Hello,

Our university group studies robot picking in glasshouse tomatoes. We want a tracked tomato harvesting robot with an arm, which we and our partner groups will build for our own experiments: 20 a year, at about €45,000 each in parts and labour. We write our own control software. So we must be able to read and set the motor current of every arm joint, and get at its electronics with ordinary tools.

It works on soft, wet soil between the rows. Please stay under 900 mm wide with the arm folded, under 210 kg and under 20 kPa mean ground pressure. It must clear hoses by 90 mm and turn round on a 1.5 m cross path. It should reach 1.5 m/s, climb 1 in 8 ramps and run for two hours on a charge; our chargers are 48 V. Dust and spray are constant, so the electrics should meet IP54.

The fruit hangs 0.5 to 1.2 m above the path, about 0.7 m to the side of its middle; one row at a time is enough. Single fruit are 30 to 75 mm across, and a truss weighs up to 0.8 kg. No blades please, as students work beside the machine. Our other tools fit ISO 9409-1-50-4-M6, and the arm must lift 5 kg there, tool included.

A stop button must halt tracks and arm even if the software hangs. A power cut must drop neither the arm nor the fruit.

The robot also carries things we own: a computer (160 x 285 x 260 mm, 230 V), a 20.7 inch monitor (VESA 100, 230 V), a teach pendant (350 x 205 mm), a radio handset and a picking basket (275 x 155 x 150 mm). People will lean on whatever the pendant lies on, so allow 200 N there.

Kind regards

**Design reasoning**

**Soft soil against a tight turn**

I start with the ground. At the 210 kg limit the robot weighs 2060 N. The belts lie flat over 456 mm, between the outer pairs of ground wheels. Belts 100 wide would press with 22.6 kPa, so I take 150 wide: 2060 / (2 x 0.456 x 0.15) = 15 kPa. More length would help the soil but hurt the turn. With the belts 550 apart and an assumed friction of 0.6, turning on the spot takes 0.6 x 2060 x 0.456 / 4 = 141 N m, or 256 N at each belt.

A 650 W gear motor gives 28 N m, and 70 N m at its peak. The sprocket has ten pockets at 60 pitch, a radius of 95.5 mm, so each belt pulls 293 N, or 733 N at the peak. The ramp needs 255 N plus roughly 200 N of rolling drag, shared by both. At 200 rpm the speed is 0.6 m x 200 / 60 = 2 m/s.

Each side has four wheel pairs on the ground and a raised fifth. Rigid wheels would be cheaper, but a stone under one pair would lift the others. So the three rear pairs sit on sprung arms that drop 6 and rise 16. The rearmost rise only 6: with 16, a bump could bring the hull's rear end down to about 86, under the 90 that the hoses need. Arms and idler lie between two laser-cut 5 mm aluminium plates, 44 apart.

**Keeping the belt on its sprocket**

In reverse the motor's pull runs over the front idler, whose slots see 1.36 times the belt's tension. At the peak, with 220 N left on the slack side, that is 1.36 x 953 = 1300 N. Two light springs of 150 N would already yield at the rated pull (1.36 x 293 = 400 N). One stiff spring would hold, but would keep over 1000 N in the belt at rest.

I use both. The light springs keep the belt taut. After 2 mm their sleeves land on a cross bar, backed by a die spring that a bolt cages at 81 N/mm x 17.5 mm = 1420 N. Only a stone pushes the idler the other 8 mm back.

**An arm that can be opened**

A bought arm would save much work, but its drives are usually closed, and the group wants every joint's current. So I build six joints round frameless motors and hollow strain wave reducers. Each has its own drive board under a cap with three screws.

The shoulder's axis is 487 above the ground. With the tool level, the highest fruit puts the first wrist joint 250 out and 610 up from it, 660 away; the lowest, with the wrist turned over, 250 out and 115 up, 275 away. Links of 408 and 376 reach 784.

Stretched level, 5 kg at 0.923 m takes 45 N m, and the arm's own weight brings the shoulder to about 120 N m. Its drive is rated at 87 and peaks at 200, so this is a short lift, not a pose to hold. The elbow needs about 45 N m. I give it the same joint anyway, since two sizes for six joints cost less than three. The first wrist joint sees 5 x 9.81 x 0.139 = 6.8 N m from a load at the flange and about 2 from its own parts, against 10.

Each housing is a T with a side port. Milled from solid, a large one starts as a 5.4 kg block. A die casting tool at, say, €30,000 would add €500 to each of a year's 60 housings. At the price asked I choose sand-cast A356, machined on its seats. The caps are sintered nylon, which needs no tool.

Most joints couple by keyholes over ten bolts, tightened through a slit with an open spanner; the upper arm's two collars take ten plain cap screws each. Four wires, 48 V and CAN, run through every joint's tube. The camera's leads hang outside in loops.

**Holding on without power**

A sprung pin drops between the spokes of a star on each rotor. A rigid star would shock the reducer, so it slips between friction washers: 2 x 0.35 x 110 N x 18 mm = 1.39 N m, times 120 gives 167 N m at a large joint, over the 120 of the load.

Without blades, the gripper holds a fruit and the wrist twists it off. Three fingers centre it, and their sponge pads open to 84 across. At 5 N a finger, 0.8 kg needs a friction of 7.85 / 15 = 0.52. An M8 screw closes them. Its thread rises only about 3°, so it locks itself. Through bare joints spray would reach the motor's encoder. So sealant closes its case against mast and coupling, and the coupling against the palm; the lead runs through a tight grommet, and the spindle's bearing has rubber seals.

Both stop buttons, one 600 up on the controller's rear and one on the pendant, act on a safety relay that the computer can only read and reset. It cuts tracks and arm at once, and the brakes of both close. If the arm kept its supply for 0.5 s, to brake by its motors, it could run on for as long with the software hung, and hit someone. So its stars slip at every stop.

**Room on the deck**

The hull is a welded steel tub between the tracks, under an 8 mm aluminium deck. Its four 6 mm drains would let spray in, so flat rubber plugs close them, and are pulled to let water out. The arm stands 102 left of the middle, toward the row. Its shoulder's cap ends 140.5 + 83 = 223.5 mm from the base's axis, and its rounded edge sweeps about 229. On the centre line that would run into the computer, whose side is 124 from the middle. Even here, with 226 to that side, it would just touch, so the base joint's drive board must bar that sector, widened by the run-out after a stop. That limit isn't in the model yet, where the joint turns 175° each way. Stretched left with 5 kg, the arm tips with about 6.6 kg m; the chassis alone resists with 110 kg x 0.336 m = 37.

The controller stands under a bent aluminium table that carries pendant and handset. The monitor stands on a bolted steel arm on the computer's side, and the basket hangs on the nose.

The 48 V, 30 Ah battery and its electrics ride on a drawer that comes 555 out of the rear door. The leads to motors and deck stay connected in two service loops; the door's leads part at one plug. An inverter feeds computer, monitor and the arm's supply, which costs the arm two conversions.

**Putting it together**

The hull comes first, then on each side the drive and the track frame, built on the bench with its recoil spring already caged. The belts go on with the idlers run back and the sprockets and outer wheels off. Then come drawer, lid and deck. The arm is coupled from the foot outward, feeding the wires through, and gripper, controller, computer, table and basket follow.

**Against the brief**

- Width: met, 776. The tracks take 700; the monitor stands 76 beyond the right one, and its housing must add less than 124. Folded fore and aft, the arm stays inside the left track.
- Turning: met, 1.21 m swept with the arm upright. With rolling drag each belt then pulls about 356 N, over the motors' rating and under their peak, so turns must be short.
- Mass: not shown yet. An estimate of 175 to 190 kg leaves 20 for the housings of computer and monitor; work out their mass before release, and weigh the first robot with them.
- Ground pressure: met, 15 kPa mean at 210 kg; it is higher under each wheel.
- Clearance: met on firm ground, with 107 under the belly's screw heads as it stands. A bump that drives the rearmost wheels to their stops brings the rear screws, 614 behind the rigid front wheels, down to 107 - 6 x 614 / 456 = 99 for a moment, or 91 with the 8 mm cleats sunk in. Belts that sink 2 mm deeper would miss the 90. Measure that on wet soil; if they do, the hull must sit higher or the rear arms rise less.
- Speed: met, 2 m/s. Ramp: met by the sum above.
- Two hours: to be tested. 1440 Wh allows 720 W on average.
- 48 V, ISO flange and the group's own equipment: met, if the computer has mounting ears, and M5 threads in its side for the monitor's arm, and the basket has 11 mm holes 76 apart for its pegs. The group must confirm these.
- Open joints: three M3 screws bare each drive board, but reading and setting its current isn't shown. The boards are only outlines so far; their circuit and firmware must be designed.
- IP54: missed for computer and monitor, which stand open on the deck, and for the controller, whose cover has no gasket and leaves 3 mm slits at the corners. The hull's covers and drains, the arm joints and the grip motor's case have seals, to be tested. Camera, radio, aerial and the outside switches, sockets and glands are specified without a rating, so IP54 types must be chosen. Computer and monitor, with 230 V in the spray, need gasketed, filtered housings, whose cooling and room beside the arm must be worked out. The controller needs a gasket and closed corners. Its cover slides down along the side flanges and would rub a gasket off them, so the flanges, their corners and the way the cover goes on must be worked out together.
- Fruit height and distance: met on the left; the monitor blocks the right.
- Fruit size: met at 75; closing to about 20 is to be tested. Twisting off a tough truss stalk, and grip on wet fruit, are to be tested.
- 5 kg: met as a short lift. With the load's centre more than about 30 mm beyond the flange, the first wrist joint also exceeds its rating, so a chart of load against distance must be worked out for the group's tools.
- Stop and power cut: to be tested. The arm loses its supply at once, but runs on while its stars slip, and can still hit someone. The run-out measured with 5 kg, on worn linings too, sets a top speed that the drive boards keep even if the computer hangs.
- 200 N on the table: met, 33 MPa and about 7 mm of sag with the load spread across the middle, perhaps twice that at a free edge.
- €45,000: not costed; parts must be quoted and hours added up before release. Sand castings, two joint sizes, laser-cut plates and bought belts and motors serve it.

One more weak spot: the drive shaft's outer bearing carries an estimated 4.5 kN of its 5.85 at full recoil, and only if the gearbox's own bearings steady the shaft's inner end. Its maker must confirm that they can, or the carrier needs a larger outer bearing.

The model that follows has neither the two housings nor a sealed controller yet, and both hold up its release: the controller has 230 V inside too.

design.py (build123d, millimetres) builds the pieces and their assembly, and ends with product, the parts list, where each made piece names the folder of its shop programs. Part 1 of 6:

FILE: design.py
"""Tracked tomato harvesting robot: a skid-steered chassis, a six-axis arm and a three-finger gripper."""

import functools
import math
from collections import defaultdict
from dataclasses import dataclass

from build123d import *


# ---------------------------------------------------------------- standards
PITCH = {2.5: 0.45, 3: 0.5, 4: 0.7, 5: 0.8, 6: 1, 8: 1.25, 10: 1.5, 16: 1.5}
CLEAR = {2.5: 2.9, 3: 3.4, 4: 4.5, 5: 5.5, 6: 6.6, 8: 9, 10: 11}
CAP_HEAD = {2.5: 4.5, 3: 5.5, 4: 7, 5: 8.5, 6: 10, 8: 13, 10: 16}  # ISO 4762
HEX_KEY = {2.5: 2, 3: 2.5, 4: 3, 5: 4, 6: 5, 8: 6, 10: 8}
HEXAGON = {3: (5.5, 2), 4: (7, 2.8), 5: (8, 3.5), 6: (10, 4), 8: (13, 5.3), 10: (16, 6.4)}  # ISO 4017: across flats, head height
NUT_HEIGHT = {"ISO10511 M4": 5, "ISO10511 M6": 7, "ISO10511 M8": 9.2, "ISO10511 M10": 11.4, "ISO4035 M8": 4}
CLINCH = {4: (5.4, 7.9), 5: (6.4, 8.7)}  # hole, body
STUD_M, STUD_L = 4, 12  # clinch studs, their heads flush with the far face of the sheet
LOCK_WASHER = {6: (10.8, 6.5, 1.8), 8: (13.5, 8.7, 2.5)}
WASHERS = {5: (10, 5.3, 1), 6: (12, 6.4, 1.6), 10: (20, 10.5, 2)}  # ISO 7089
LARGE_WASHER = (15, 5.3, 1)  # ISO 7093
CIRCLIPS = {15: (19, 14.3, 1), 25: (30, 23.9, 1.2)}  # DIN 471, by shaft: outside, groove, thickness
SHIMS, SHIM_T = {15: 21, 25: 35}, 0.5  # DIN 988, by shaft: outside; the middle one of the thicknesses
BEARINGS = {688: (8, 16, 5), 6802: (15, 24, 5), 6805: (25, 37, 7), 6002: (15, 32, 9), 6005: (25, 47, 12)}  # the 688 with two rubber seals
KEY_W, KEY_H, KEY_SEAT, KEY_WAY = 8, 7, 4, 3.3  # DIN 6885 for a 25 shaft
FIT, PILOT_PLAY, BOND, TIGHT = 0.04, 0.1, 0.05, 0.02  # play of a slip fit, a coupling's pilot, a bonded seat; interference of a press fit
FLOAT_PLAY = 0.02  # round a bearing's floating outer ring
LEAD_IN = 0.5
EDGE_BREAK = 0.25  # on cut edges that a hand meets
DRAFT = 1.2


# ---------------------------------------------------------------- arm joints
@dataclass(frozen=True)
class Joint:
    """One size of joint. z runs along its axis toward the cap, y toward the side port; the two cross at the origin."""

    name: str
    d: float  # housing
    port_d: float
    port: float  # axis to the port's face
    out: float  # port axis to the output flange's face
    skirt: float  # lower end of the housing
    rim: float  # slanted rim, on the axis
    top: float  # top of the cap
    cap_r: float
    step: tuple  # the line where the skirt steps in, seen along the port: radius, height of its centre
    bolt: int  # coupling: ten hexagon bolts in keyholes, tightened by an open spanner between skirt and flange
    bolt_r: float
    bolt_l: int
    keyhole: float
    flange_t: float
    pilot_d: float
    pockets: tuple  # between the port's ribs: inner radius, outer radius, depth, corner
    channel: tuple  # cable way in the port: width, floor from the axis, reach toward the cap
    chamber_d: float  # from here on all sizes are inside the joint
    ratio: int
    gear_d: float  # reducer flange
    gear_t: float
    gear_r: float
    gear_n: int
    gear_m: int
    gear_screws: tuple  # lengths: flange, output
    gear_body: float
    gear_depth: float
    gear_bore: float
    seat: float
    face: float  # reducer's output face
    output_d: float
    output_r: float
    input_d: float
    input_r: float
    input_m: float
    input_z: float
    stator_d: float
    stator_z: float
    stack: float
    winding: float
    gap_d: float
    rotor_bore: float
    bearing: int
    tube_d: float
    plate_z: float
    plate_t: float
    plate_m: float
    plate_r: float
    star_d: float
    lining: tuple  # friction washers of the brake's slip clutch: outside, inside
    disc: tuple  # its disc spring: outside, inside, strip, free height, fitted height
    clutch_n: int  # that spring's force, which hardly changes over 0.2 of height each way
    post_r: float
    posts: tuple  # lengths under and over the board
    board_d: float
    wire_d: float

    @property
    def flange_d(self):
        return self.port_d - 1

    @property
    def plate_top(self):
        return self.plate_z + self.plate_t

    @property
    def tail_d(self):
        return BEARINGS[self.bearing][0]

    @property
    def bearing_top(self):
        return self.plate_top - PLATE_LIP - BEARING_FLOAT

    @property
    def star_z(self):
        return self.plate_top + CLUTCH_GAP + PRESSURE_T + LINING_T

    @property
    def clip_z(self):
        return self.star_z + STAR_T + LINING_T + PRESSURE_T + self.disc[4] + SHIM_T

    @property
    def shaft_end(self):
        return self.clip_z + CIRCLIPS[self.tail_d][2] + CLUTCH_GAP + RING_T

    @property
    def board_z(self):
        return self.plate_top + self.posts[0]

    @property
    def post_top(self):
        return self.board_z + BOARD_T + self.posts[1]

    def radius(self, z):
        """The housing's outside at height z."""
        return self.d / 2 - abs(z) * math.tan(math.radians(DRAFT))


LARGE = Joint(
    name="Large", d=124, port_d=118, port=68.5, out=72, skirt=-61.5, rim=49, top=83, cap_r=12, step=(85, 17),
    bolt=5, bolt_r=52, bolt_l=12, keyhole=10, flange_t=5, pilot_d=90, pockets=(20, 42, 13, 3.5), channel=(16, 47, 42), chamber_d=110,
    ratio=120, gear_d=112, gear_t=9, gear_r=51, gear_n=12, gear_m=4, gear_screws=(16, 10), gear_body=90, gear_depth=27.5, gear_bore=29,
    seat=-45, face=-66, output_d=76, output_r=28.5, input_d=42, input_r=17.75, input_m=3, input_z=-11.5,
    stator_d=85, stator_z=-8, stack=23, winding=5.5, gap_d=63, rotor_bore=51, bearing=6805, tube_d=18,
    plate_z=24, plate_t=6, plate_m=4, plate_r=48.5, star_d=48, lining=(40, 32), disc=(39.6, 25.5, 0.5, 1.3, 0.7), clutch_n=110,
    post_r=38, posts=(20, 25), board_d=94, wire_d=2.6)
WRIST = Joint(
    name="Wrist", d=80, port_d=76, port=45, out=57.5, skirt=-50.5, rim=33, top=61, cap_r=7, step=(56, 11),
    bolt=3, bolt_r=32.5, bolt_l=8, keyhole=7, flange_t=3, pilot_d=56, pockets=(13, 25.5, 9.5, 2.2), channel=(11, 32.5, 26), chamber_d=72,
    ratio=100, gear_d=72, gear_t=7, gear_r=32, gear_n=8, gear_m=3, gear_screws=(12, 8), gear_body=54, gear_depth=26, gear_bore=14,
    seat=-33.5, face=-52.5, output_d=45, output_r=17, input_d=28, input_r=11.5, input_m=2.5, input_z=-1,
    stator_d=60, stator_z=1, stack=10, winding=4.5, gap_d=43, rotor_bore=33, bearing=6802, tube_d=10,
    plate_z=18, plate_t=4, plate_m=2.5, plate_r=32.7, star_d=30, lining=(22, 16), disc=(21.8, 15.3, 0.3, 0.8, 0.4), clutch_n=55,
    post_r=27, posts=(18, 12), board_d=66, wire_d=1.8)

RIM_SLANT, PORT_BLEND, SKIRT_STEP, CAP_FLARE = 12, 4, 0.5, 1
COUPLING_BOLTS, BAYONET = 10, 12  # bolts; degrees from a keyhole's mouth to its end
PILOT_H, RIB = 3, 2.6
LIP_H, LIP_WALL, RECESS = 6.5, 5, 7  # a pilot's lip, and the depth of the port's recess
LOCK_ANGLE, LOCK_Z, LOCK_SEAT, LOCK_REACH = 54, 3.5, 0.5, 2.5  # the screw that clocks a coupling: its place, spot face and reach into the lip
BAND_T, BAND_STRETCH = 1.5, 0.021
CAP_WALL, CAP_LIP, CAP_GRIP = 2.5, 2, 3.4
GASKET_T, GASKET_GAP = 2, 1.4  # foam under a cap, free and fitted
LINER_WALL = 0.8
AIR_GAP, MAGNET_PROUD, STATOR_RIM = 0.6, 2, 2
ROTOR_PILOT, ROTOR_GRIP, PLATE_PILOT, PLATE_LIP, BEARING_FLOAT = 3, 4, 2, 1, 1
STAR_T, STAR_SPOKES, SPOKE, STAR_PLAY = 2, 4, (4, 3.5), 0.3  # a spoke's width and height
CLUTCH_GAP, PRESSURE_T, LINING_T, SHAFT_FLAT = 0.5, 1, 0.5, 0.6
WAVE_T, WAVE_SQUEEZE = 0.4, 0.3  # wave washers: strip, and how much higher they are drawn than they sit
RING_T, BUSH_L, TUBE_WALL, TUBE_COLLAR = 3, 6, 1.1, 2
BOARD_T, BOARD_FLAT = 1.6, 5
POST_START, PLATE_START, BRAKE_ANGLE, READER_ANGLE = 30, 60, 330, 210
EAR_OUT, EAR_SPAN, EAR_T = 8, 8, 2  # brake solenoid and encoder reader: screws beyond the star and to each side
PIN_D, PIN_Z, PIN_BACK = 4, 3, 0.5  # brake pin
BOARD_PLUGS = {  # x, y, and the way that a screw terminal's mouth faces
    LARGE: {"power": (-7, 32, 90), "power through": (-19, 0, 0), "bus": (9, 33, None), "bus through": (0, 17, None), "motor": (34, 0, 0),
            "brake": (31, -22, None), "encoder": (-32, -19, None), "wrist outlet": (0, -18, 90)},
    WRIST: {"power": (-4, 22, 90), "power through": (-13, 0, 0), "bus": (5, 22, None), "bus through": (0, 11, None), "motor": (24, 0, 0),
            "brake": (22, -16, None), "encoder": (-22, -13, None)}}
TERMINALS = {LARGE: (5.08, 5), WRIST: (2.54, 3.5)}  # pitch, height of the mouths
BUS_WIRE_D = 1.2

# ---------------------------------------------------------------- arm links
ARM_X, ARM_Y = 102, -245
POSE = (8, -1, 24, -17, -23, 0)  # base, shoulder, elbow from level, three wrist joints
UPPER_ARM, FOREARM, ELBOW_OFFSET, FLANGE_REACH = 408, 376, 121.5, 94
FOOT_D, FOOT_T, FOOT_H, FOOT_BOLT_R, FOOT_ROOM, FOOT_BORE = 170, 12, 50, 75, (104, 34), 84
FOOT_DOWEL_HOLE, FOOT_SLOT_PLAY = 6.02, 0.5  # one dowel places the foot; the other clocks it, in a slot with this play each way
FOOT_SOCKET_Z, FOOT_SOCKET_ANGLE, FOOT_TIE_ANGLE = 26, 180, 240
UPPER_TUBE_D, UPPER_TUBE_WALL, COLLAR_H, COLLAR_RIM, SPIGOT_L = 86, 4, 23, 9, 25  # wall and spigot
SEAT_CUT, GLUE_LINE, LINK_PIN, LINK_PIN_Z = 0.5, 0.05, (4, 6), 12  # a tube's bored seat and its glue, a side; the dowels that clock its ends
ARM_TIE, ARM_TIE_Y, TIE_CABLES = (4.8, 1.3), 215, 305  # cable tie round the upper arm: width, thickness; from the shoulder; the angle of its cables
FORE_TUBE_D, FORE_TUBE_WALL, FORE_END_H = 74, 3, 8.5
ELBOW_L, ELBOW_WALL, ELBOW_PADS, ELBOW_MOUTHS = 92, 5, (12, 9), (78, 46)  # wall, pads and mouths
ELBOW_DROP = ELBOW_OFFSET - LARGE.out
ELBOW_THROAT, ELBOW_HEEL, ELBOW_WAIST = (-7, 68), (-68, -22), 92  # the bend's control points, z and y, inside and outside; width
TOOL_FLANGE_L = FLANGE_REACH - WRIST.out
ISO_D, ISO_H, ISO_RECESS, ISO_R, ISO_DOWEL = 63, 6.5, (31.5, 6), 25, 6  # ISO 9409-1-50-4-M6
TOOL_ROOM, TOOL_BOARD_D, TOOL_POST_R, TOOL_POST, TOOL_SOCKET_Z = (52, 21), 48, 19.5, 5, -13
TOOL_SOCKET_PITCH = 1  # M8 x 1, as on an IEC 61076-2-104 connector
TOOL_SEAM = (8.5, 0.8, 0.4)  # from the port, width, depth
TOOL_PLUGS = {"power": (0, -15, 90), "bus": (11, -9, None), "tool": (0, 17, 90)}

# ---------------------------------------------------------------- gripper (z along the tool from the flange, y up)
MAST_D, MAST_T, MAST_H, MAST_W, MAST_BACK, MAST_HEAD = 76, 20, 150, 48, -10, 34
LIMITER, LIMITER_SHORT = (9, 6.4, 10), 0.2  # sleeves under the mast's washers, which squeeze the plastic by so much before they land
HOOD_Y, HOOD_L, CAMERA, CAMERA_L = 96, 54, 42, 23
CASE_W, CASE_END, CASE_BORE, CASE_SCREWS = 36, 105, 29, 14
COVER_T, COVER_H, COVER_L = 1, 20, 78
MOTOR_D, MOTOR_L, MOTOR_BOSS, MOTOR_R, MOTOR_SHAFT = 28, 72, 16, 11, (6, 5.5, 16)
COUPLING_D, COUPLING_END, COUPLING_WALL = 48, 137, 4
PALM_T, PALM_D, FORK_W = 10, 50, 14
SPINDLE_HUB, SPINDLE_START, SPINDLE_END, SPINDLE_M, SET_SCREW_Z, SPINDLE_BEARING = 15, 113, 173, 8, 117, 688
DOG, DOG_R, DOG_ANGLE, DOG_PROUD, DOG_GAP, STOP_COLLAR_T = (2, 4), 6.3, 120, 1.2, 1.5, 3  # the pins that end the opening, side against side
FINGER_ANGLES = (60, 180, 300)
PIVOT, LEVER_PIN, SPIDER_PIN = (30, 142), (34, 176), (15, 158)  # radius, z
FINGER_PINS = ((36, 191), (37, 199))
LEVER_T, LEVER_R, LINK_T, LINK_R, SIDE_PLAY, DOWEL_D = 6, 5, 2.5, 3.5, 0.2, 3
SPIDER_T, SPIDER_D, GUIDE_R, GRIP_STROKE = 8, 17, 11, 7
FINGER_ROOT, FINGER_TIP, FINGER_W = (27, 52, 206), (46, 49, 264), 16  # inner radius, outer radius, z
FINGER_CELLS, FINGER_PITCH, FINGER_SKIN = 4, 9, 1.6
FINGER_HEEL = (28.5, 44)  # inner and outer radius; a full skin stays beside the lever's pocket
PAD_L, PAD_T = 20, 4  # closed-cell sponge rubber, which cups round the fruit

# ---------------------------------------------------------------- hull and deck
HULL_W, HULL_FRONT, HULL_REAR, HULL_FLOOR, HULL_TOP, CHIN = 370, -415, 410, 110, 323, 35
TUB_T, SIDE_T, SIDE_FLANGE, LID_T = 3, 5, 40, 3
DECK_W, DECK_FRONT, DECK_REAR, DECK_TOP, DECK_T = 570, -340, 395, 365, 8
SPACER_X, SPACER_Y, SPACER_D = 158, (-322, -120, 110, 340), 26
LID_SCREW_Y = (-390, 385)
SEAL_T, SEAL_GAP, LID_SEAL_W = 1.5, 1, (39, 12)  # foam under lid, door and hatch: free, on its washers; widths at the sides and ends
DRAINS, DRAIN_D = [(x, y) for x in (-150, 150) for y in (-360, 390)], 6
HATCH, HATCH_SIZE, HATCHWAY = (-118, 208), (84, 76), (52, 50)  # x, z
CABLE_HOLE, CABLE_HOLE_D, DECK_CABLES, DECK_CABLE_R = (-60, -20), 36, (7, 7, 4, 7, 6), 10
BASKET_TOP, BASKET_BOTTOM, BASKET_H, BASKET_Z, BASKET_R, BASKET_WALL = (264, 146), (236, 122), 146, 362, 26, 2
BASKET_Y, BASKET_HOLE, BASKET_PITCH, BASKET_ROWS = -505, 11, 19, 72  # the last: the middle row of holes over its bottom
BASKET_GRID, CORNER_HOLES, CORNER_HOLE_W = (11, 4, 5), (18, 52), 7  # columns along and across, rows; two narrow columns round each corner, by their angles
BAIL, BAIL_X, BAIL_LUG = (9, 7), 28, (14, 3, 11)  # width, height; its pivots from the middle; the lugs on the rim: length, thickness, height
PEG_D, PEG_NECK, PEG_L, BASKET_STOP_L = 14, 10, (20.9, 24.5), 24.8  # to the neck and to its end
THUMB_SCREW = (20, 4, 10)  # head, its height, length of the M5 thread
BATTERY, BATTERY_Y, BATTERY_PLUG, BATTERY_PLUG_AT = (176, 330, 160), 165, (36, 25, 20), (60, 100)  # next to the door; the plug: x, z on its front face
STRAP_W, STRAP_T, STRAP_FOOT, STRAP_WING, STRAP_PAD, STRAP_GAP, STRAP_PLAY = 60, 2, 30, 25, 4, 2.8, 0.4
TRAY_W, TRAY_T, TRAY_Y, TRAY_LIFT, TRAY_PLAY = 210, 6, (-372, 398), 13, 0.5  # it rides level with the door's sill
TRAY_SCREW_X, TRAY_STOP_X, TRAY_DRAW, TRAY_EARTH = 70, 78, 555, (20, -50)  # the stop screw lets it out by its draw
RUNNER, RUNNER_GRIP, RUNNER_SCREWS, RUNNER_PITCH = (20, 26), 7.5, 4, 240  # width, height; its reach over the tray
REST, REST_Y, REST_SCREW_X = (170, 20), 386, 30  # the bar under the tray's rear end
HANDLE, HANDLE_Y = (96, 35, 10), 372  # between its screws, height, bar
DOOR, DOORWAY, DOOR_Z, DOOR_SCREW_SPAN = (264, 200), (216, 182), 216.5, (121, 82)
ISOLATOR, CHARGE_SOCKET, DOOR_FAN, HULL_EARTH = (-76, 168), (76, 168), (0, 254), (-152, 292)  # across, z on the rear wall
LID_VENT = (-50, -225)  # the door fan's air leaves over the inverter, in the deck's shelter
FILTER, FILTER_SEAL = (96, 12), (80, 74)  # louvred covers over the fans and the outlets; the gasket in their backs
UNITS = {  # width, depth, height; x, y of each on the tray
    "Inverter": ((70, 240, 110), (-49, -160)), "Track driver": ((110, 80, 45), (-29, -328)), "Converter": ((30, 80, 45), (69, -328)),
    "Track contactor": ((45, 55, 65), (36, -172), (36, -231)), "Precharge unit": ((26, 50, 30), (71, -115)), "Tray terminals": ((60, 20, 20), (48, -273)),
    "Main fuse": ((26, 50, 30), (71, -58)), "Branch fuses": ((26, 60, 30), (20, -111))}
UNIT_EAR, UNIT_EAR_T, UNIT_EAR_L, LONG_UNIT, CONTACT_BLOCK = 12, 2, 30, 150, (40, 30, 44)  # a long unit has ears at both ends
P_CLIP = (12, 1.6, 8, 5.3)  # width, band, its screw beyond the bore, hole
LOOM_POST, LOOM_POST_AT, LOOM_POST_SPAN, POST_CLIP_Z = (22, 16, 128), (40, -358), 12, 118  # carries the moving ends of the two service loops
LOOM_D, WALL_CLIP_Y, UNDER_LID = {1: 15, -1: 22}, -60, HULL_TOP - 32  # left and right loop in their sleeves; their fixed ends, past half the draw
DOOR_LOOM_D, DOOR_LOOM_X, DOOR_CLIP_AT = 15, 92.5, (73, -22)  # the door's leads lie on the tray between battery and runner
DOOR_SOCKET, DOOR_SOCKET_AT, DOOR_SOCKET_SPAN = (36, 26, 36), (52, 349), 20  # the last: between its screws
DOOR_PLUG_H, PLUG_NOSE, PLUG_KEY, PLUG_PLAY = 30, (30, 20, 15), 5, 0.2  # the key is a cut corner of the nose

# ---------------------------------------------------------------- running gear (u along the robot, v up, w across the track)
TRACK_X, TRACK_W, TRACK_PITCH, BELT_T, TREAD_H, CORD = 275, 150, 60, 12, 8, 4
LUG, LUG_W, LANE = (36, 22, 14), 12, 30  # two rows of lugs drive and guide the belt: root, tip, height; width; the smooth lane between them
SPROCKET, SPROCKET_TEETH = (325, 222), 10
SPROCKET_W, SPROCKET_WEB, LASH, TIP_RELIEF = LANE + 2 * LUG_W, 26, 1, 4  # the web runs in the lane; play on each flank of a lug
SOIL_SLOT, SPROCKET_HOLES = (18, 60), (22, 38, 5)  # through the web under each lug: width, radius of its floor; lightening holes: size, circle, count
SPROCKET_R = SPROCKET_TEETH * TRACK_PITCH / (2 * math.pi) - CORD
IDLER, IDLER_D, IDLER_W = (-372, 251.5), 124, 26
WHEEL_D, WHEEL_W, WHEEL_OUT, WHEEL_DISH = 105, 30, 61, (24, 41.5, 4)  # the dish: its floor's radii, depth
WHEEL_V = TREAD_H + BELT_T + WHEEL_D / 2
SPRUNG_WHEELS = [(u, WHEEL_V) for u in (228, 76, -76)]
FIXED_WHEELS = [(-228, WHEEL_V), (-335, 130)]
FRAME_GAP, FRAME_T = 44, 5
FRAME_OUTLINE = [(262, 104), (205, 190), (223, 278), (-398, 278), (-398, 228), (-366, 190), *FIXED_WHEELS[::-1], (-172, 104)]  # 38 from the lugs between the fixed wheels
HUB_LOBE, STOP_LOBE, FRAME_R = 34, 13, 12  # the plate's radius round a fixed hub, where the wheels keep the lugs off it, round a stop pin, and at its corners
FRAME_WINDOWS = [((-335, 202), (-300, 202), 22), ((-206, 244), (-185, 244), 36), ((-180, 190), (-160, 190), 30), ((-65, 195), (-10, 195), 36),
                 ((10, 252), (85, 252), 22), ((88, 195), (142, 195), 36), ((-120, 252), (-75, 252), 22)]  # slots: ends and width
STAYS, STAY_D = [(-262, 215), (-230, 175), (-30, 255), (125, 255)], 28
ARM_PIVOT, ARM_LUG, ARM_STOP, SHOCK_TOP = (-70, 50), (-10, 42), (-40, 26), (-35, 149)  # from the wheel's centre
SWING = (-5, 12)  # droop and bump, from where the robot's weight holds the arms
REAR_SWING = (-5, 4.7)  # the rearmost wheels rise only 6, so that the hull's rear end clears the hoses
ARM_W, ARM_WEB, ARM_HUB_D, ARM_BOSS_D, ARM_LUG_D, FORK_FLOOR = 42, 13, 42, 24, 24, 30
FRAME_PIN_D, FRAME_SPIGOT, SHOCK_PIN = 12, 10, (8, 40)
WHEEL_BEARING, DRIVE_BEARING = 6002, 6005
AXLE_COLLAR, AXLE_L, HUB_D, HUB_PILOT, HUB_R = 19, 100, 64, 38, 27
TENSION_BLOCK, TENSION_EYE, TENSION_PLAY, TENSION_ROD = (36, 22, 16), 11, 0.3, (130, 15)  # the rod's length, and its depth in the block
TAKE_UP, RECOIL, RELEASE = 8, 10, 30  # the idler's travel: forward, back to the recoil stop, back with the nuts run off to fit the track
TENSION_SPRING, SLEEVE_FLANGE, TENSION_BAR = (15, 2.2, 51, 68, 13), 2, 16  # outside, wire, fitted, free, coils: 150 N each
SLEEVE_GAP = 2  # from the sleeves to the tension bar, set by the nuts
RECOIL_SPRING, RECOIL_COILS, RECOIL_BOLT = (38.4, 21, 84.5), 9, (8, 130)  # ISO 10243, 40 x 102: outside, inside, fitted; the bolt that cages it at 1420 N
RECOIL_GUIDE, ABUTMENT, MORTISE_PLAY, BAR_END_PLAY = (20, 4), (40, 12), 0.3, 1  # diameter, flange's thickness; height, thickness
CARRIER_FLANGE, CARRIER_D, CARRIER_L, CARRIER_R, SEAL_D, SEAL_W = (100, 8), 60, 55, 40, 32, 7
GEARBOX, DRIVE_MOTOR = (110, 80), (84, 200, -28)  # square and thickness; diameter, length, drop
KEY_L, KEY_STARTS = 40, (-72, 70)  # along the shaft from the hull's outside

# ---------------------------------------------------------------- deck equipment
TABLE_W, TABLE_FRONT, TABLE_REAR, TABLE_TOP, TABLE_T, TABLE_R = 600, 55, 390, 755, 4, 12
TABLE_LOW = DECK_TOP - DECK_T  # the walls end level with the deck's underside, 24 over the tracks' cleats
TABLE_FOOT, TABLE_FOOT_Y = (30, 30, 44), (110, 350)
CONTROLLER, CONTROLLER_AT, CASE_T, RAIL = (390, 350, 255), (-65, 205), 1.5, (16, 300)
CONTROLLER_UNITS = {
    "Arm supply": ((125, 250, 63), (-98, 0)), "Control computer": ((120, 170, 50), (100, 62)), "Arm contactor": ((45, 60, 80), (79, -105)),
    "Brake chopper": ((36, 70, 30), (10, -90)), "Arm fuses": ((26, 60, 30), (146, -100)), "Safety relay": ((45, 100, 90), (2, 35)),
    "Pendant terminals": ((20, 50, 20), (2, 122))}
CASE_FLANGE, FLANGE_SPAN, FLANGE_TOP_X, FLANGE_SIDE_Z = 18, (24, 230), (-170, 0, 170), (90, 190)  # on the front and rear walls, and their screws
REAR_STOP = (-100, 235)  # across, z on the rear wall: 600 over the ground
CONTROLLER_EARTH = (-140, -142)
VENT = (68, 4.5, 9, 8)  # slots: length, width, pitch, count
FAN, FAN_AT, OUTLET_AT, ARM_SOCKET_AT = (92, 25, 82.5), (60, 160), (-60, 160), (130, 50)  # x, z on the rear wall; the last two on the front wall
RADIO, RADIO_AT = (90, 56, 32), (40, 66)
COMPUTER, COMPUTER_AT = (160, 285, 260), (-204, -194)
MONITOR, MONITOR_AT, MONITOR_TILT, MONITOR_BACK, VESA = (294, 480, 16), (-282, -187, 751), -11, 38, 100
TRUSS_T, TRUSS_GAP, TRUSS_BAR, TRUSS_KNEE, BRACKET_T = 4, 50, 30, (-398, 672), 3
WALL_BRACKET, WALL_BRACKET_Z, HEAD_DROP = (90, 29, 56), 497, 22  # height, reach, between its bolts
SCREEN_T, SCREEN_ROOM = 2, 1.5
PENDANT, PENDANT_AT = (350, 205, 54), (38, 245)
HANDSET, HANDSET_AT = (170, 170, 42), (-228, 235)
MOUSE, MOUSE_AT = (112, 62, 34), (-5, -176)
AERIAL_D, AERIAL_AT = 86, (-212, -250)

UP, DOWN = (Align.CENTER, Align.CENTER, Align.MIN), (Align.CENTER, Align.CENTER, Align.MAX)
CUT = Mode.SUBTRACT


# ================================================================ sketch and hole helpers
def polar(r, degrees):
    return r * math.cos(math.radians(degrees)), r * math.sin(math.radians(degrees))


def ring(r, count, start=0):
    return [polar(r, start + 360 * k / count) for k in range(count)]


def corners(x, y):
    return [(x, y), (-x, y), (-x, -y), (x, -y)]


def above(z):
    return Plane.XY.offset(z)


def below(z):
    """The plane at z that looks down; it keeps x."""
    return Plane((0, 0, z), (1, 0, 0), (0, 0, -1))


def half_section(*points):
    """The half section of a turned piece. A point is (r, z), or (r, z, c) with a chamfer c; a negative c rounds the corner."""
    with BuildSketch(mode=Mode.PRIVATE) as section:
        with BuildLine():
            Polyline(*[p[:2] for p in points], close=True)
        make_face()
        for r, z, c in [p for p in points if len(p) == 3]:
            corner = section.vertices().sort_by_distance((r, z, 0))[0]
            chamfer(corner, c) if c > 0 else fillet(corner, -c)
    return Plane.XZ * section.sketch_local


def mirrored(*points):
    """The points of a half section, followed by their mirror image in z = 0."""
    return [*points, *[(p[0], -p[1], *p[2:]) for p in reversed(points)]]


def wrap(circles):
    """The outline that a band takes round circles (centre, radius), listed counter-clockwise."""
    normals = []
    for (a, ra), (b, rb) in zip(circles, circles[1:] + circles[:1]):
        way = Vector(b) - Vector(a)
        normals.append(math.degrees(math.atan2(way.Y, way.X) - math.acos((ra - rb) / way.length)))
    edges = []
    for k, (centre, r) in enumerate(circles):
        after, r_after = circles[(k + 1) % len(circles)]
        turn = (normals[k] - normals[k - 1]) % 360
        if 1e-3 < turn < 359:
            edges.append(Edge.make_three_point_arc(*[Vector(centre) + Vector(polar(r, normals[k - 1] + turn * f)) for f in (0, 0.5, 1)]))
        edges.append(Edge.make_line(Vector(centre) + Vector(polar(r, normals[k])), Vector(after) + Vector(polar(r_after, normals[k]))))
    return Face(Wire(edges)).clean()


def bar(a, b, width):
    """A round-ended bar or slot from a to b."""
    return wrap([(a, width / 2), (b, width / 2)])


def folded(points, t, radius):
    """The section of a bent sheet: points run along one face, and the sheet lies on their left."""
    points = [Vector(p) for p in points]
    ways = [(b - a).normalized() for a, b in zip(points, points[1:])]
    left = [Vector(-w.Y, w.X) for w in ways]
    other = [p + (m + n) * (t / (1 + m.dot(n))) for p, m, n in zip(points, left[:1] + left, left + left[-1:])]
    with BuildSketch(mode=Mode.PRIVATE) as section:
        with BuildLine():
            Polyline(*points, *reversed(other), close=True)
        make_face()
        for p, q, a, b in zip(points[1:], other[1:], ways, ways[1:]):
            inside, outside = (q, p) if a.cross(b).Z > 0 else (p, q)
            fillet(section.vertices().sort_by_distance(inside)[0], radius)
            fillet(section.vertices().sort_by_distance(outside)[0], radius + t)
    return section.sketch_local


@dataclass
class Holes:
    """Holes that start in a face and run against its normal. kind: drill, tap or ream. head: counterbore (diameter, depth)."""

    name: str
    face: Plane
    at: list
    d: float
    depth: float
    kind: str = "drill"
    blind: bool = False
    head: tuple = None
    sink: float = 0
    fine: float = 0

    @property
    def pitch(self):
        return self.fine or PITCH[self.d] if self.kind == "tap" else 0

    @property
    def core(self):
        """The drill that goes before a tap or reamer."""
        return {"tap": round(self.d - self.pitch, 2), "ream": round(self.d - 0.2, 1)}.get(self.kind, self.d)

    @property
    def drilled(self):
        """How deep the drill's full diameter goes in a blind hole."""
        return self.depth + {"tap": 2 * self.pitch, "ream": 1}.get(self.kind, 0)


def tapped(name, face, at, m, depth, blind=True):
    return Holes(name, face, at, m, depth, "tap", blind)


def drill(*patterns):
    """Cuts patterns of holes in the piece that is being built."""
    for h in patterns:
        with Locations(h.face), Locations(*h.at):
            Cylinder(h.d / 2, h.depth, align=DOWN, mode=CUT)
            if h.blind and h.kind != "drill":
                Cylinder(h.core / 2, h.drilled, align=DOWN, mode=CUT)
            if h.head:
                Cylinder(h.head[0] / 2, h.head[1], align=DOWN, mode=CUT)
            if h.sink:
                Cone(h.d / 2, h.sink / 2, (h.sink - h.d) / 2, align=DOWN, mode=CUT)


def make_ring(outside, inside, length, edge=0.3):
    """A sleeve with broken edges."""
    with BuildPart() as sleeve:
        revolve(half_section((inside / 2, 0, edge), (outside / 2, 0, edge), (outside / 2, length, edge), (inside / 2, length, edge)), Axis.Z)
    return sleeve.part


def make_sleeve(outside, inside, length):
    with BuildPart() as sleeve:
        Cylinder(outside / 2, length, align=UP)
        Cylinder(inside / 2, length, align=UP, mode=CUT)
    return sleeve.part


def make_wave_washer(outside, inside, gap):
    """Three waves, drawn a little higher than the gap in which it sits."""
    rise = (gap + WAVE_SQUEEZE - WAVE_T) / 2

    def edge(d, start):
        points = [(*polar(d / 2, a), rise * (1 - math.cos(math.radians(3 * a)))) for a in range(start, start + 61, 15)]
        return Edge.make_spline(points, tangents=[(*polar(1, a + 90), 0) for a in (start, start + 60)])

    with BuildPart() as washer:
        for start in range(0, 360, 60):
            extrude(Face.make_surface_from_curves(edge(inside, start), edge(outside, start)), WAVE_T, (0, 0, 1))
    return washer.part


def make_disc_spring(outside, inside, t, free):
    """Drawn at its free height; it stands on its outer edge."""
    with BuildPart() as spring:
        revolve(half_section((outside / 2, 0), (outside / 2, t), (inside / 2, free), (inside / 2, free - t)), Axis.Z)
    return spring.part


def radial(r, angle, z):
    """The plane that touches a cylinder about z and looks outward."""
    return Plane((*polar(r, angle), z), (*polar(1, angle + 90), 0), (*polar(1, angle), 0))


# ================================================================ joints
def port_face(j):
    """The housing's side port; its y points toward the cap."""
    return Plane((0, j.port, 0), (-1, 0, 0), (0, 1, 0))


def rim_plane(j, lift=0):
    return Plane((0, 0, j.rim + lift), (1, 0, 0), (0, *polar(1, 90 + RIM_SLANT)))


def coupling_holes(j, face):
    return tapped("coupling bolts", face, ring(j.bolt_r, COUPLING_BOLTS), j.bolt, j.bolt_l - j.flange_t + 1.5 * PITCH[j.bolt])


def port_recess(j):
    """The recess that centres an output flange, as a half section below z = 0."""
    r = j.pilot_d / 2
    return half_section((0, 0), (r + LEAD_IN, 0), (r, -LEAD_IN), (r, -RECESS), (0, -RECESS))


def lock_hole(j, face):
    """Through a port's wall, with a spot face for the screw's head."""
    over = 3
    side = Plane(face.location * radial(j.port_d / 2 + over, LOCK_ANGLE, -LOCK_Z).location)
    return Holes("lock screw", side, [(0, 0)], 3, over + (j.port_d - j.pilot_d) / 2 + 0.5, "tap", head=(6, over + LOCK_SEAT))


def lip_hole(j, z=0):
    """Takes the lock screw's tip, in the lip under a flange's face at z."""
    return Holes("lock screw's tip", radial(j.pilot_d / 2, LOCK_ANGLE, z - LOCK_Z), [(0, 0)], 3.1, LOCK_REACH + 0.7, blind=True)


def port_pockets(j):
    """The pockets between the port's ribs; the three toward the cap give way to the cable channel."""
    inner, outer, _, corner = j.pockets
    half = math.radians(180 / COUPLING_BOLTS)
    near, far = (x * math.tan(half) - RIB / 2 / math.cos(half) for x in (inner, outer))
    with BuildSketch(mode=Mode.PRIVATE) as pocket:
        Polygon((inner, -near), (outer, -far), (outer, far), (inner, near), align=None)
        fillet(pocket.vertices(), corner)
    return [Rot(0, 0, 90 + k * 360 / COUPLING_BOLTS) * pocket.face() for k in range(2, COUPLING_BOLTS - 1)]


def cable_channel(j):
    width, _, reach = j.channel
    return bar((0, 0), (0, reach - width / 2), width)


def keyholes(j):
    """Each mouth passes a bolt's head; the slot beside it takes the shank."""
    with BuildSketch(mode=Mode.PRIVATE) as keyhole:
        SlotArc(Edge.make_circle(j.bolt_r, start_angle=0, end_angle=BAYONET), CLEAR[j.bolt])
        with Locations(polar(j.bolt_r, BAYONET)):
            Circle(j.keyhole / 2)
    return [Rot(0, 0, k * 360 / COUPLING_BOLTS) * keyhole.face() for k in range(COUPLING_BOLTS)]


def housing_bores(j):
    """(diameter, from, to) along the axis: skirt, reducer seat, the stator's shoulder, stator seat, chamber."""
    gear_end = j.seat + j.gear_depth + 1
    return [(j.gear_d + 1, j.skirt, j.seat), (j.gear_body, j.seat, gear_end), (j.stator_d - STATOR_RIM, gear_end, j.stator_z),
            (j.stator_d + BOND, j.stator_z, j.plate_z), (j.chamber_d, j.plate_z, j.top)]


def housing_holes(j):
    return (tapped("reducer screws", below(j.seat), ring(j.gear_r, j.gear_n, 180 / j.gear_n), j.gear_m, j.gear_screws[0] - j.gear_t + 1.5),
            tapped("plate screws", above(j.plate_z), ring(j.plate_r, 3, PLATE_START), j.plate_m, 2 * j.plate_m + 0.5),
            coupling_holes(j, port_face(j)))


@functools.cache
def housing_skin(j, stock=0):
    """The T of a joint housing; stock lengthens its barrel at both ends."""
    with BuildPart() as skin:
        low = j.skirt - 10
        revolve(half_section((0, low), (j.radius(low), low), (j.d / 2, 0), (j.radius(j.top), j.top), (0, j.top)), Axis.Z)
        with Locations(port_face(j)):
            Cylinder(j.port_d / 2, j.port, align=DOWN)
        fillet(skin.edges().filter_by(GeomType.BSPLINE), PORT_BLEND)
        with BuildPart(mode=CUT):
            inside = [(j.radius(z) - SKIRT_STEP, z) for z in (0, low)]
            revolve(half_section(*inside, (j.d / 2 + 0.3, low), (j.d / 2 + 0.3, 0)), Axis.Z)
            with Locations(Plane.XZ), Locations((0, j.step[1])):
                Cylinder(j.step[0], 2 * j.d, mode=CUT)
        split(bisect_by=rim_plane(j, stock), keep=Keep.BOTTOM)
        split(bisect_by=above(j.skirt - stock), keep=Keep.TOP)
    return skin.part


def make_housing(j):
    with BuildPart() as housing:
        add(housing_skin(j))
        for d, low, high in housing_bores(j):
            with Locations((0, 0, low)):
                Cylinder(d / 2, high - low, align=UP, mode=CUT)
        for face, d in ((below(j.seat), j.gear_body), (above(j.plate_z), j.stator_d + BOND)):
            with Locations(face):
                Cone(d / 2, d / 2 + LEAD_IN, LEAD_IN, align=DOWN, mode=CUT)
        port = port_face(j)
        revolve(port * port_recess(j), Axis.Y, mode=CUT)
        extrude([port * p for p in port_pockets(j)], j.pockets[2], -port.z_dir, mode=CUT)
        extrude(port * cable_channel(j), j.port - j.channel[1], -port.z_dir, mode=CUT)
        drill(*housing_holes(j), lock_hole(j, port))
    return housing.part


def make_cap(j):
    lip = j.chamber_d / 2 - 0.4
    with BuildPart() as cap:
        low = j.rim - j.d / 4
        revolve(half_section((0, low), (j.radius(low), low), (j.radius(j.top), j.top, -j.cap_r), (0, j.top)), Axis.Z)
        inside = j.radius(j.top) - CAP_WALL
        revolve(half_section((0, low), (inside, low), (inside, j.top - CAP_WALL, CAP_WALL - j.cap_r), (0, j.top - CAP_WALL)), Axis.Z, mode=CUT)
        split(bisect_by=rim_plane(j, GASKET_GAP), keep=Keep.TOP)
        for outer, start in ((j.radius(j.rim) + CAP_FLARE, GASKET_GAP), (lip, -CAP_LIP)):  # the flared foot, and the lip that enters the housing
            with BuildPart():
                add(make_sleeve(2 * outer, 2 * lip - 3, j.top))
                split(bisect_by=rim_plane(j, start), keep=Keep.TOP)
                split(bisect_by=rim_plane(j, GASKET_GAP + CAP_WALL), keep=Keep.BOTTOM)
        posts = ring(j.post_r, 3, POST_START)
        with Locations(above(j.post_top)), Locations(*posts):
            Cylinder(4.8, j.top - j.post_top - 1, align=UP)
        height = j.top - j.post_top
        drill(Holes("cap screws", above(j.top), posts, CLEAR[3], height, head=(6.2, height - CAP_GRIP)))
    return cap.part


def make_cap_gasket(j):
    """Drawn unsqueezed; the cap stands on its posts."""
    bore = math.ceil(10 * j.chamber_d / math.cos(math.radians(RIM_SLANT))) / 10 + 0.2
    return make_sleeve(math.floor(2 * j.radius(j.rim)), bore, GASKET_T)


def output_holes(j):
    length, grip = j.face + j.out + PILOT_H, 4.8
    return Holes("output screws", below(-j.out - PILOT_H), ring(j.output_r, j.gear_n), CLEAR[j.gear_m], length, head=(2 * j.gear_m, length - grip))


def output_section(j):
    back, pilot, bore, hub = -j.out - PILOT_H, (j.pilot_d - PILOT_PLAY) / 2, j.tube_d / 2, j.output_d / 2
    lip = [(pilot - LIP_WALL, back), (pilot - LIP_WALL, -j.out - LIP_H), (pilot, -j.out - LIP_H, LEAD_IN)]
    return half_section((bore + TUBE_COLLAR + 0.2, back), *lip, (pilot, -j.out), (j.flange_d / 2, -j.out, 0.3),
                        (j.flange_d / 2, j.flange_t - j.out, 0.3), (hub + 2.5, j.flange_t - j.out), (hub + 2.5, j.face + 1.5),
                        (hub, j.face + 1.5, 0.3), (hub, j.face), (bore, j.face), (bore, back + TUBE_COLLAR, 0.3),
                        (bore + TUBE_COLLAR + 0.2, back + TUBE_COLLAR))


def make_output_flange(j):
    with BuildPart() as flange:
        revolve(output_section(j), Axis.Z)
        extrude([above(-j.out) * k for k in keyholes(j)], j.flange_t, (0, 0, 1), mode=CUT)
        drill(output_holes(j), lip_hole(j, -j.out))
    return flange.part


def cable_tube_section(j):
    back, r, end = -j.out - PILOT_H, (j.tube_d - BOND) / 2, j.board_z - 1
    bore = j.tube_d / 2 - TUBE_WALL
    return half_section((bore, back), (r + TUBE_COLLAR, back, 0.3), (r + TUBE_COLLAR, back + TUBE_COLLAR), (r, back + TUBE_COLLAR),
                        (r, end, 0.3), (bore, end))


def make_cable_tube(j):
    """Carries the wires through the joint, and the output's angle back to the encoder."""
    with BuildPart() as tube:
        revolve(cable_tube_section(j), Axis.Z)
    return tube.part


def make_liner(j):
    """Keeps the twisting wires off the tube's ends and the board's edge; drawn unsqueezed."""
    bore = j.tube_d - 2 * TUBE_WALL
    with BuildPart() as liner:
        low, high = -j.out - PILOT_H - 0.4, j.board_z + BOARD_T + 1
        revolve(half_section((bore / 2 - LINER_WALL, low), (0.515 * bore, low), (0.515 * bore, high), (bore / 2 - LINER_WALL, high)), Axis.Z)
    return liner.part


def rotor_shaft_section(j):
    tail, _, width = BEARINGS[j.bearing]
    _, groove, clip = CIRCLIPS[tail]
    low, end, shoulder = j.input_z - ROTOR_PILOT, j.shaft_end, j.bearing_top - width
    seat, magnets = (j.rotor_bore - BOND) / 2, (j.stator_z - MAGNET_PROUD, j.stator_z + j.stack + MAGNET_PROUD)
    bore, neck = j.tube_d / 2 + 0.5, tail / 2 + (1.7 if j is LARGE else 1)
    clip_groove = [(tail / 2, j.clip_z - 0.1), (groove / 2, j.clip_z - 0.1), (groove / 2, j.clip_z + clip), (tail / 2, j.clip_z + clip)]
    return half_section((j.input_d / 2, low, 0.3), (seat + 2, low, 0.3), (seat + 2, magnets[0]), (seat, magnets[0]), (seat, magnets[1], LEAD_IN),
                        (neck, magnets[1]), (neck, shoulder), (tail / 2, shoulder), *clip_groove, (tail / 2, end, 0.3), (bore + 0.5, end, 0.3),
                        (bore + 0.5, end - BUSH_L), (bore, end - BUSH_L), (bore, j.input_z), (j.input_d / 2, j.input_z))


def rotor_shaft_holes(j):
    top = j.stator_z + j.stack + MAGNET_PROUD
    return Holes("input screws", above(top), ring(j.input_r, 6), CLEAR[j.input_m], top - j.input_z, head=(2 * j.input_m, top - j.input_z - ROTOR_GRIP))


def make_rotor_shaft(j):
    with BuildPart() as shaft:
        revolve(rotor_shaft_section(j), Axis.Z)
        with Locations((j.tail_d / 2 - SHAFT_FLAT, 0, j.plate_top)):  # the flat that drives the pressure rings
            Box(2 * SHAFT_FLAT, j.tail_d, j.shaft_end - j.plate_top, align=(Align.MIN, Align.CENTER, Align.MIN), mode=CUT)
        drill(rotor_shaft_holes(j))
    return shaft.part


def bearing_plate_section(j):
    """The bearing slides in its seat, against a wave washer under the lip; the reducer locates the rotor."""
    _, outer, width = BEARINGS[j.bearing]
    low, pilot, rim = j.bearing_top - width, j.stator_d / 2, j.chamber_d / 2 - 0.3
    under, seat, lip = j.plate_z - PLATE_PILOT, (outer + FLOAT_PLAY) / 2, j.plate_top - PLATE_LIP
    return half_section((seat, low, LEAD_IN), (seat + 4, low), (seat + 4, under), (pilot, under, LEAD_IN), (pilot, j.plate_z), (rim, j.plate_z),
                        (rim, j.plate_top, 0.3), (outer / 2 - 2, j.plate_top), (outer / 2 - 2, lip), (seat, lip))


def ears(j, angle):
    """The two screws of the brake solenoid or the encoder reader."""
    return [tuple(Vector(j.star_d / 2 + EAR_OUT, side).rotate(Axis.Z, angle))[:2] for side in (-EAR_SPAN, EAR_SPAN)]


def bearing_plate_holes(j):
    top, t = above(j.plate_top), j.plate_t + PLATE_PILOT
    return (Holes("plate screws", top, ring(j.plate_r, 3, PLATE_START), CLEAR[j.plate_m], j.plate_t),
            tapped("posts", top, ring(j.post_r, 3, POST_START), 3, t, blind=False),
            tapped("brake and reader", top, ears(j, BRAKE_ANGLE) + ears(j, READER_ANGLE), 2.5, t, blind=False))


def plate_notch(j):
    width = j.channel[0] + 3
    return bar((0, j.gap_d / 2 + 1 + width / 2), (0, j.chamber_d / 2 + 2), width)

def make_bearing_plate(j):
    with BuildPart() as plate:
        revolve(bearing_plate_section(j), Axis.Z)
        extrude(above(j.plate_top) * plate_notch(j), j.plate_t + PLATE_PILOT, (0, 0, -1), mode=CUT)
        drill(*bearing_plate_holes(j))
    return plate.part


def make_brake_star(j):
    """Runs free on the shaft between two sprung friction washers, so that it slips when the pin catches a spoke."""
    width, height = SPOKE
    with BuildPart() as star:
        with BuildSketch(above(j.star_z)):
            Circle(j.star_d / 2 - height)
            with PolarLocations(j.star_d / 2 - height, STAR_SPOKES, BRAKE_ANGLE + 180 / STAR_SPOKES):
                Rectangle(2 * height, width)
            Circle(j.star_d / 2, mode=Mode.INTERSECT)
            Circle((j.tail_d + STAR_PLAY) / 2, mode=CUT)
        extrude(amount=STAR_T)
    return star.part


def make_pressure_ring(j):
    """Keyed to the shaft's flat."""
    with BuildPart() as washer:
        with BuildSketch():
            Circle(j.lining[0] / 2)
            Circle(j.tail_d / 2 + 0.1, mode=CUT)
            with Locations((j.tail_d / 2 - SHAFT_FLAT + 0.1, 0)):
                Rectangle(SHAFT_FLAT + 0.5, 0.6 * j.tail_d, align=(Align.MIN, Align.CENTER))
        extrude(amount=PRESSURE_T)
    return washer.part


def make_drive_board(j):
    with BuildPart() as board:
        with BuildSketch():
            Circle(j.board_d / 2)
            with Locations((0, j.board_d - BOARD_FLAT)):
                Rectangle(j.board_d, j.board_d, mode=CUT)
            Circle(j.tube_d / 2, mode=CUT)
            with Locations(*ring(j.post_r, 3, POST_START)):
                Circle(1.6, mode=CUT)
        extrude(amount=BOARD_T)
    return board.part


def make_band(j):
    """Its bore is drawn unstretched."""
    return make_sleeve(j.flange_d + 2 * BAND_T, j.flange_d * (1 - BAND_STRETCH), j.out + j.skirt - 0.4)


def reducer_threads(j):
    return (tapped("output", below(j.face), ring(j.output_r, j.gear_n), j.gear_m, 1.5 * j.gear_m, blind=False),
            tapped("input", above(j.input_z), ring(j.input_r, 6), j.input_m, 5, blind=False))


def make_reducer_case(j):
    body, end, room = (j.gear_body - FIT) / 2, j.seat + j.gear_depth, j.output_d / 2 + 0.4
    bore, low = j.gear_bore / 2 + 2.9, j.seat - j.gear_t
    with BuildPart() as case:
        revolve(half_section((room, j.face + 3), (body, j.face + 3, 0.8), (body, low), (j.gear_d / 2, low), (j.gear_d / 2, j.seat), (body, j.seat),
                             (body, end, 0.8), (bore, end), (bore, j.seat - 2), (room, j.seat - 2)), Axis.Z)
        drill(Holes("flange", above(j.seat), ring(j.gear_r, j.gear_n, 180 / j.gear_n), j.gear_m + 0.5, j.gear_t))
    return case.part


def make_reducer_output(j):
    r, bore = (j.output_d - FIT) / 2, j.gear_bore / 2 + 2.9
    with BuildPart() as output:
        revolve(half_section((bore, j.face), (r, j.face, LEAD_IN), (r, j.seat - 2.3), (bore, j.seat - 2.3)), Axis.Z)
        drill(reducer_threads(j)[0])
    return output.part


def make_reducer_input(j):
    bore, end, r = j.gear_bore / 2, j.seat + j.gear_depth + 0.4, (j.input_d - FIT) / 2
    with BuildPart() as shaft:
        revolve(half_section((bore, j.face + 1), (bore + 2.5, j.face + 1), (bore + 2.5, end), (r, end), (r, j.input_z, 0.3), (bore, j.input_z)), Axis.Z)
        drill(reducer_threads(j)[1])
    return shaft.part


def make_stator(j):
    with BuildPart() as stator:
        add(make_ring(j.stator_d, j.gap_d, j.stack))
        with PolarLocations(j.gap_d / 2, 18):
            Box(2.4, 1.2, j.stack, align=UP, mode=CUT)
    return stator.part


def make_windings(j):
    inner, outer = j.gap_d / 2 + 1.3, j.stator_d / 2 - STATOR_RIM
    with BuildPart() as windings:
        for root, tip in ((0, -j.winding), (j.stack, j.stack + j.winding)):
            revolve(half_section((inner, root), (outer, root), (outer, tip, 1.4), (inner, tip, 1.4)), Axis.Z)
    return windings.part


def make_rotor(j):
    outer, length = j.gap_d - 2 * AIR_GAP, j.stack + 2 * MAGNET_PROUD
    with BuildPart() as rotor:
        add(make_ring(outer, j.rotor_bore, length))
        with PolarLocations(outer / 2, 20):
            Box(4, 0.5, length, align=UP, mode=CUT)
    return rotor.part


def make_eared_block(depth, width, height):
    """A small unit on the bearing plate; its screws lie on x = 0."""
    with BuildPart() as block:
        Box(depth, width, height, align=UP)
        extrude(bar((0, -EAR_SPAN), (0, EAR_SPAN), 6), EAR_T)
        drill(Holes("ears", above(EAR_T), [(0, -EAR_SPAN), (0, EAR_SPAN)], CLEAR[2.5], EAR_T))
    return block.part


def make_solenoid():
    with BuildPart() as solenoid:
        add(make_eared_block(14, 10, 10))
        drill(Holes("pin", Plane((-7, 0, PIN_Z), z_dir=(-1, 0, 0)), [(0, 0)], PIN_D + 0.1, 12))
    return solenoid.part


def make_brake_pin():
    """Drawn pulled back, as under power; its spring drives it between the spokes of the star."""
    with BuildPart() as pin:
        with Locations(Plane((5, 0, PIN_Z), z_dir=(-1, 0, 0))):
            Cylinder(PIN_D / 2, EAR_OUT + 5 - PIN_BACK, align=UP)
    return pin.part


def make_encoder_reader():
    return make_eared_block(2 * EAR_OUT - 1, 10, 16)


# ================================================================ links
def foot_section():
    j, (room, height) = LARGE, FOOT_ROOM
    return half_section((room / 2, 0, LEAD_IN), (FOOT_D / 2, 0, LEAD_IN), (FOOT_D / 2, FOOT_T, 2), (j.d / 2, FOOT_T, -4), (j.d / 2, FOOT_H - 8),
                        (j.port_d / 2, FOOT_H), (j.pilot_d / 2, FOOT_H, LEAD_IN), (j.pilot_d / 2, FOOT_H - RECESS),
                        (FOOT_BORE / 2, FOOT_H - RECESS), (FOOT_BORE / 2, height), (room / 2, height))


FOOT_DOWELS = ring(FOOT_BOLT_R, 2)


def foot_slot():
    return bar((-FOOT_BOLT_R - FOOT_SLOT_PLAY, 0), (-FOOT_BOLT_R + FOOT_SLOT_PLAY, 0), FOOT_DOWEL_HOLE)


def foot_holes():
    return (Holes("deck bolts", above(FOOT_T), ring(FOOT_BOLT_R, 4, 45), CLEAR[8], FOOT_T),
            Holes("dowel", below(0), FOOT_DOWELS[:1], FOOT_DOWEL_HOLE, FOOT_T, "ream"), coupling_holes(LARGE, above(FOOT_H)),
            Holes("socket", radial(LARGE.d / 2, FOOT_SOCKET_ANGLE, FOOT_SOCKET_Z), [(0, 0)], 16, 12, "tap", head=(20, 2)),
            Holes("tie mount", radial(LARGE.d / 2, FOOT_TIE_ANGLE, FOOT_SOCKET_Z + 2), [(0, 0)], 22, 1.2, blind=True))


def make_foot():
    with BuildPart() as foot:
        revolve(foot_section(), Axis.Z)
        drill(*foot_holes(), lock_hole(LARGE, above(FOOT_H)))
        extrude(foot_slot(), FOOT_T, (0, 0, 1), mode=CUT)
    return foot.part


def spigot_r(d, wall):
    return d / 2 - wall + SEAT_CUT - GLUE_LINE


def link_pin_holes(d, *heights):
    """Reamed on both sides of a tube or its end piece; their dowels hold the joints' axes parallel."""
    size, length = LINK_PIN
    return [Holes("dowel", radial(d / 2, angle, z), [(0, 0)], size - TIGHT, length + 3, "ream") for z in heights for angle in (0, 180)]


def collar_section():
    j, spigot = LARGE, spigot_r(UPPER_TUBE_D, UPPER_TUBE_WALL)
    pilot, end = (j.pilot_d - PILOT_PLAY) / 2, COLLAR_H + SPIGOT_L
    return half_section((spigot - 3.5, -LIP_H, LEAD_IN), (pilot, -LIP_H, LEAD_IN), (pilot, 0), (j.port_d / 2 + 1, 0, LEAD_IN), (j.port_d / 2 + 1, COLLAR_RIM),
                        (UPPER_TUBE_D / 2 + 3, COLLAR_H), (spigot, COLLAR_H), (spigot, end, LEAD_IN), (spigot - 3.5, end, LEAD_IN))


def collar_holes():
    j = LARGE
    return Holes("coupling screws", above(COLLAR_H), ring(j.bolt_r, COUPLING_BOLTS), CLEAR[j.bolt], COLLAR_H, head=(9, COLLAR_H - j.flange_t))


def make_upper_arm_collar():
    with BuildPart() as collar:
        revolve(collar_section(), Axis.Z)
        drill(collar_holes(), lip_hole(LARGE), *link_pin_holes(UPPER_TUBE_D, COLLAR_H + LINK_PIN_Z))
    return collar.part


UPPER_TUBE_L = UPPER_ARM - 2 * (LARGE.port + COLLAR_H)
FORE_TUBE_L = FOREARM - ELBOW_L - WRIST.port - 2 * FORE_END_H


def link_tube_section(d, wall, length):
    """Drawn tube, bored true at both ends."""
    bore, deep = d / 2 - wall, SPIGOT_L + 1
    seat = bore + SEAT_CUT
    return half_section((seat, 0, 0.3), (d / 2, 0), (d / 2, length), (seat, length, 0.3), (seat, length - deep), (bore, length - deep), (bore, deep), (seat, deep))


def make_link_tube(d, wall, length):
    with BuildPart() as tube:
        revolve(link_tube_section(d, wall, length), Axis.Z)
        drill(*link_pin_holes(d, LINK_PIN_Z, length - LINK_PIN_Z))
    return tube.part


def forearm_end_section():
    j, spigot = WRIST, spigot_r(FORE_TUBE_D, FORE_TUBE_WALL)
    pilot, end, gap = (j.pilot_d - PILOT_PLAY) / 2, FORE_END_H + SPIGOT_L, j.out + j.skirt
    return half_section((pilot - LIP_WALL, -LIP_H, LEAD_IN), (pilot, -LIP_H, LEAD_IN), (pilot, 0), (j.flange_d / 2, 0), (j.flange_d / 2, j.flange_t),
                        (pilot, j.flange_t), (pilot, gap), (j.flange_d / 2, gap), (j.flange_d / 2, FORE_END_H), (spigot, FORE_END_H), (spigot, end, LEAD_IN),
                        (spigot - 3.5, end, LEAD_IN), (spigot - 3.5, FORE_END_H + 3), (pilot - LIP_WALL, FORE_END_H + 3))


def make_forearm_end():
    with BuildPart() as end:
        revolve(forearm_end_section(), Axis.Z)
        extrude(keyholes(WRIST), WRIST.flange_t, (0, 0, 1), mode=CUT)
        drill(lip_hole(WRIST), *link_pin_holes(FORE_TUBE_D, FORE_END_H + LINK_PIN_Z))
    return end.part


def elbow_faces():
    """The elbow's large port, on the joint, and its small port, on the forearm."""
    return Plane.XY, Plane((0, ELBOW_L, -ELBOW_DROP), (-1, 0, 0), (0, 1, 0))


@functools.cache
def elbow_body(wall=0):
    """The elbow's outside, or with a wall the room in it."""
    large, small = LARGE.port_d / 2 - wall, WRIST.port_d / 2 - wall
    (in_z, in_y), (out_z, out_y), shrink = ELBOW_THROAT, ELBOW_HEEL, 0.6 * wall
    throat = [(large, 0), (large, in_z - shrink), (in_y - shrink, small - ELBOW_DROP), (ELBOW_L, small - ELBOW_DROP)]
    heel = [(-large, 0), (-large, out_z + shrink), (out_y + shrink, -small - ELBOW_DROP), (ELBOW_L, -small - ELBOW_DROP)]
    widths = (large, large, ELBOW_WAIST / 2 - wall, small)
    quarters = []
    for edge, other in ((throat, heel), (heel, throat)):
        for side in (1, -1):  # a quarter ellipse across, a cubic curve along the bend
            rows = [[(0, *p), (side * w, *p), (side * w, (p[0] + q[0]) / 2, (p[1] + q[1]) / 2)] for p, q, w in zip(edge, other, widths)]
            quarters.append(Face.make_bezier_surface(rows, [[1, math.sqrt(0.5), 1]] * len(rows)))
    ends = [Face(Wire([e for q in quarters for e in q.edges() if abs(face.to_local_coords(e @ 0.5).Z) < 1e-6])) for face in elbow_faces()]
    return Solid(Shell(quarters + ends)).fix()


@functools.cache
def elbow_room(past=1):
    """The cored room, narrowed behind each port; its mouths run past the faces."""
    with BuildPart() as room:
        add(elbow_body(ELBOW_WALL))
        for face, j, pad in zip(elbow_faces(), (LARGE, WRIST), ELBOW_PADS):
            with Locations(face.offset(1)):
                Cylinder(j.port_d / 2 + 1, pad + 1, align=DOWN, mode=CUT)
        for face, mouth, pad in zip(elbow_faces(), ELBOW_MOUTHS, ELBOW_PADS):
            with Locations(face.offset(past)):
                Cylinder(mouth / 2, pad + past + 4, align=DOWN)
    return room.part


def make_elbow():
    with BuildPart() as elbow:
        add(elbow_body())
        add(elbow_room(), mode=CUT)
        for face, j in zip(elbow_faces(), (LARGE, WRIST)):
            revolve(face * port_recess(j), Axis(face.origin, face.z_dir), mode=CUT)
            drill(coupling_holes(j, face), lock_hole(j, face))
    return elbow.part


def tool_flange_section():
    j, (room, depth), (recess, deep), end = WRIST, TOOL_ROOM, ISO_RECESS, -TOOL_FLANGE_L
    r, (at, width, cut) = j.port_d / 2, TOOL_SEAM
    seam = [(r, -at - width), (r - cut, -at - width), (r - cut, -at), (r, -at)]
    return half_section((0, deep + end), (recess / 2, deep + end), (recess / 2, end, LEAD_IN), (ISO_D / 2, end, LEAD_IN), (ISO_D / 2, end + ISO_H),
                        (r, end + ISO_H, 1.5), *seam, (r, 0, 0.3), (j.pilot_d / 2, 0, LEAD_IN), (j.pilot_d / 2, -RECESS),
                        (room / 2, -RECESS), (room / 2, -depth), (0, -depth))


def tool_flange_holes():
    face = below(-TOOL_FLANGE_L)
    side = Plane((0, WRIST.port_d / 2, TOOL_SOCKET_Z), (1, 0, 0), (0, 1, 0))
    return (tapped("tool screws", face, ring(ISO_R, 4), 6, 10), Holes("dowel", face, [polar(ISO_R, 45)], ISO_DOWEL, 7, "ream", True),
            coupling_holes(WRIST, Plane.XY), tapped("board posts", above(-TOOL_ROOM[1]), ring(TOOL_POST_R, 2, 45), 3, 7),
            Holes("tool socket", side, [(0, 0)], 8, 13, "tap", head=(12, 1), fine=TOOL_SOCKET_PITCH))
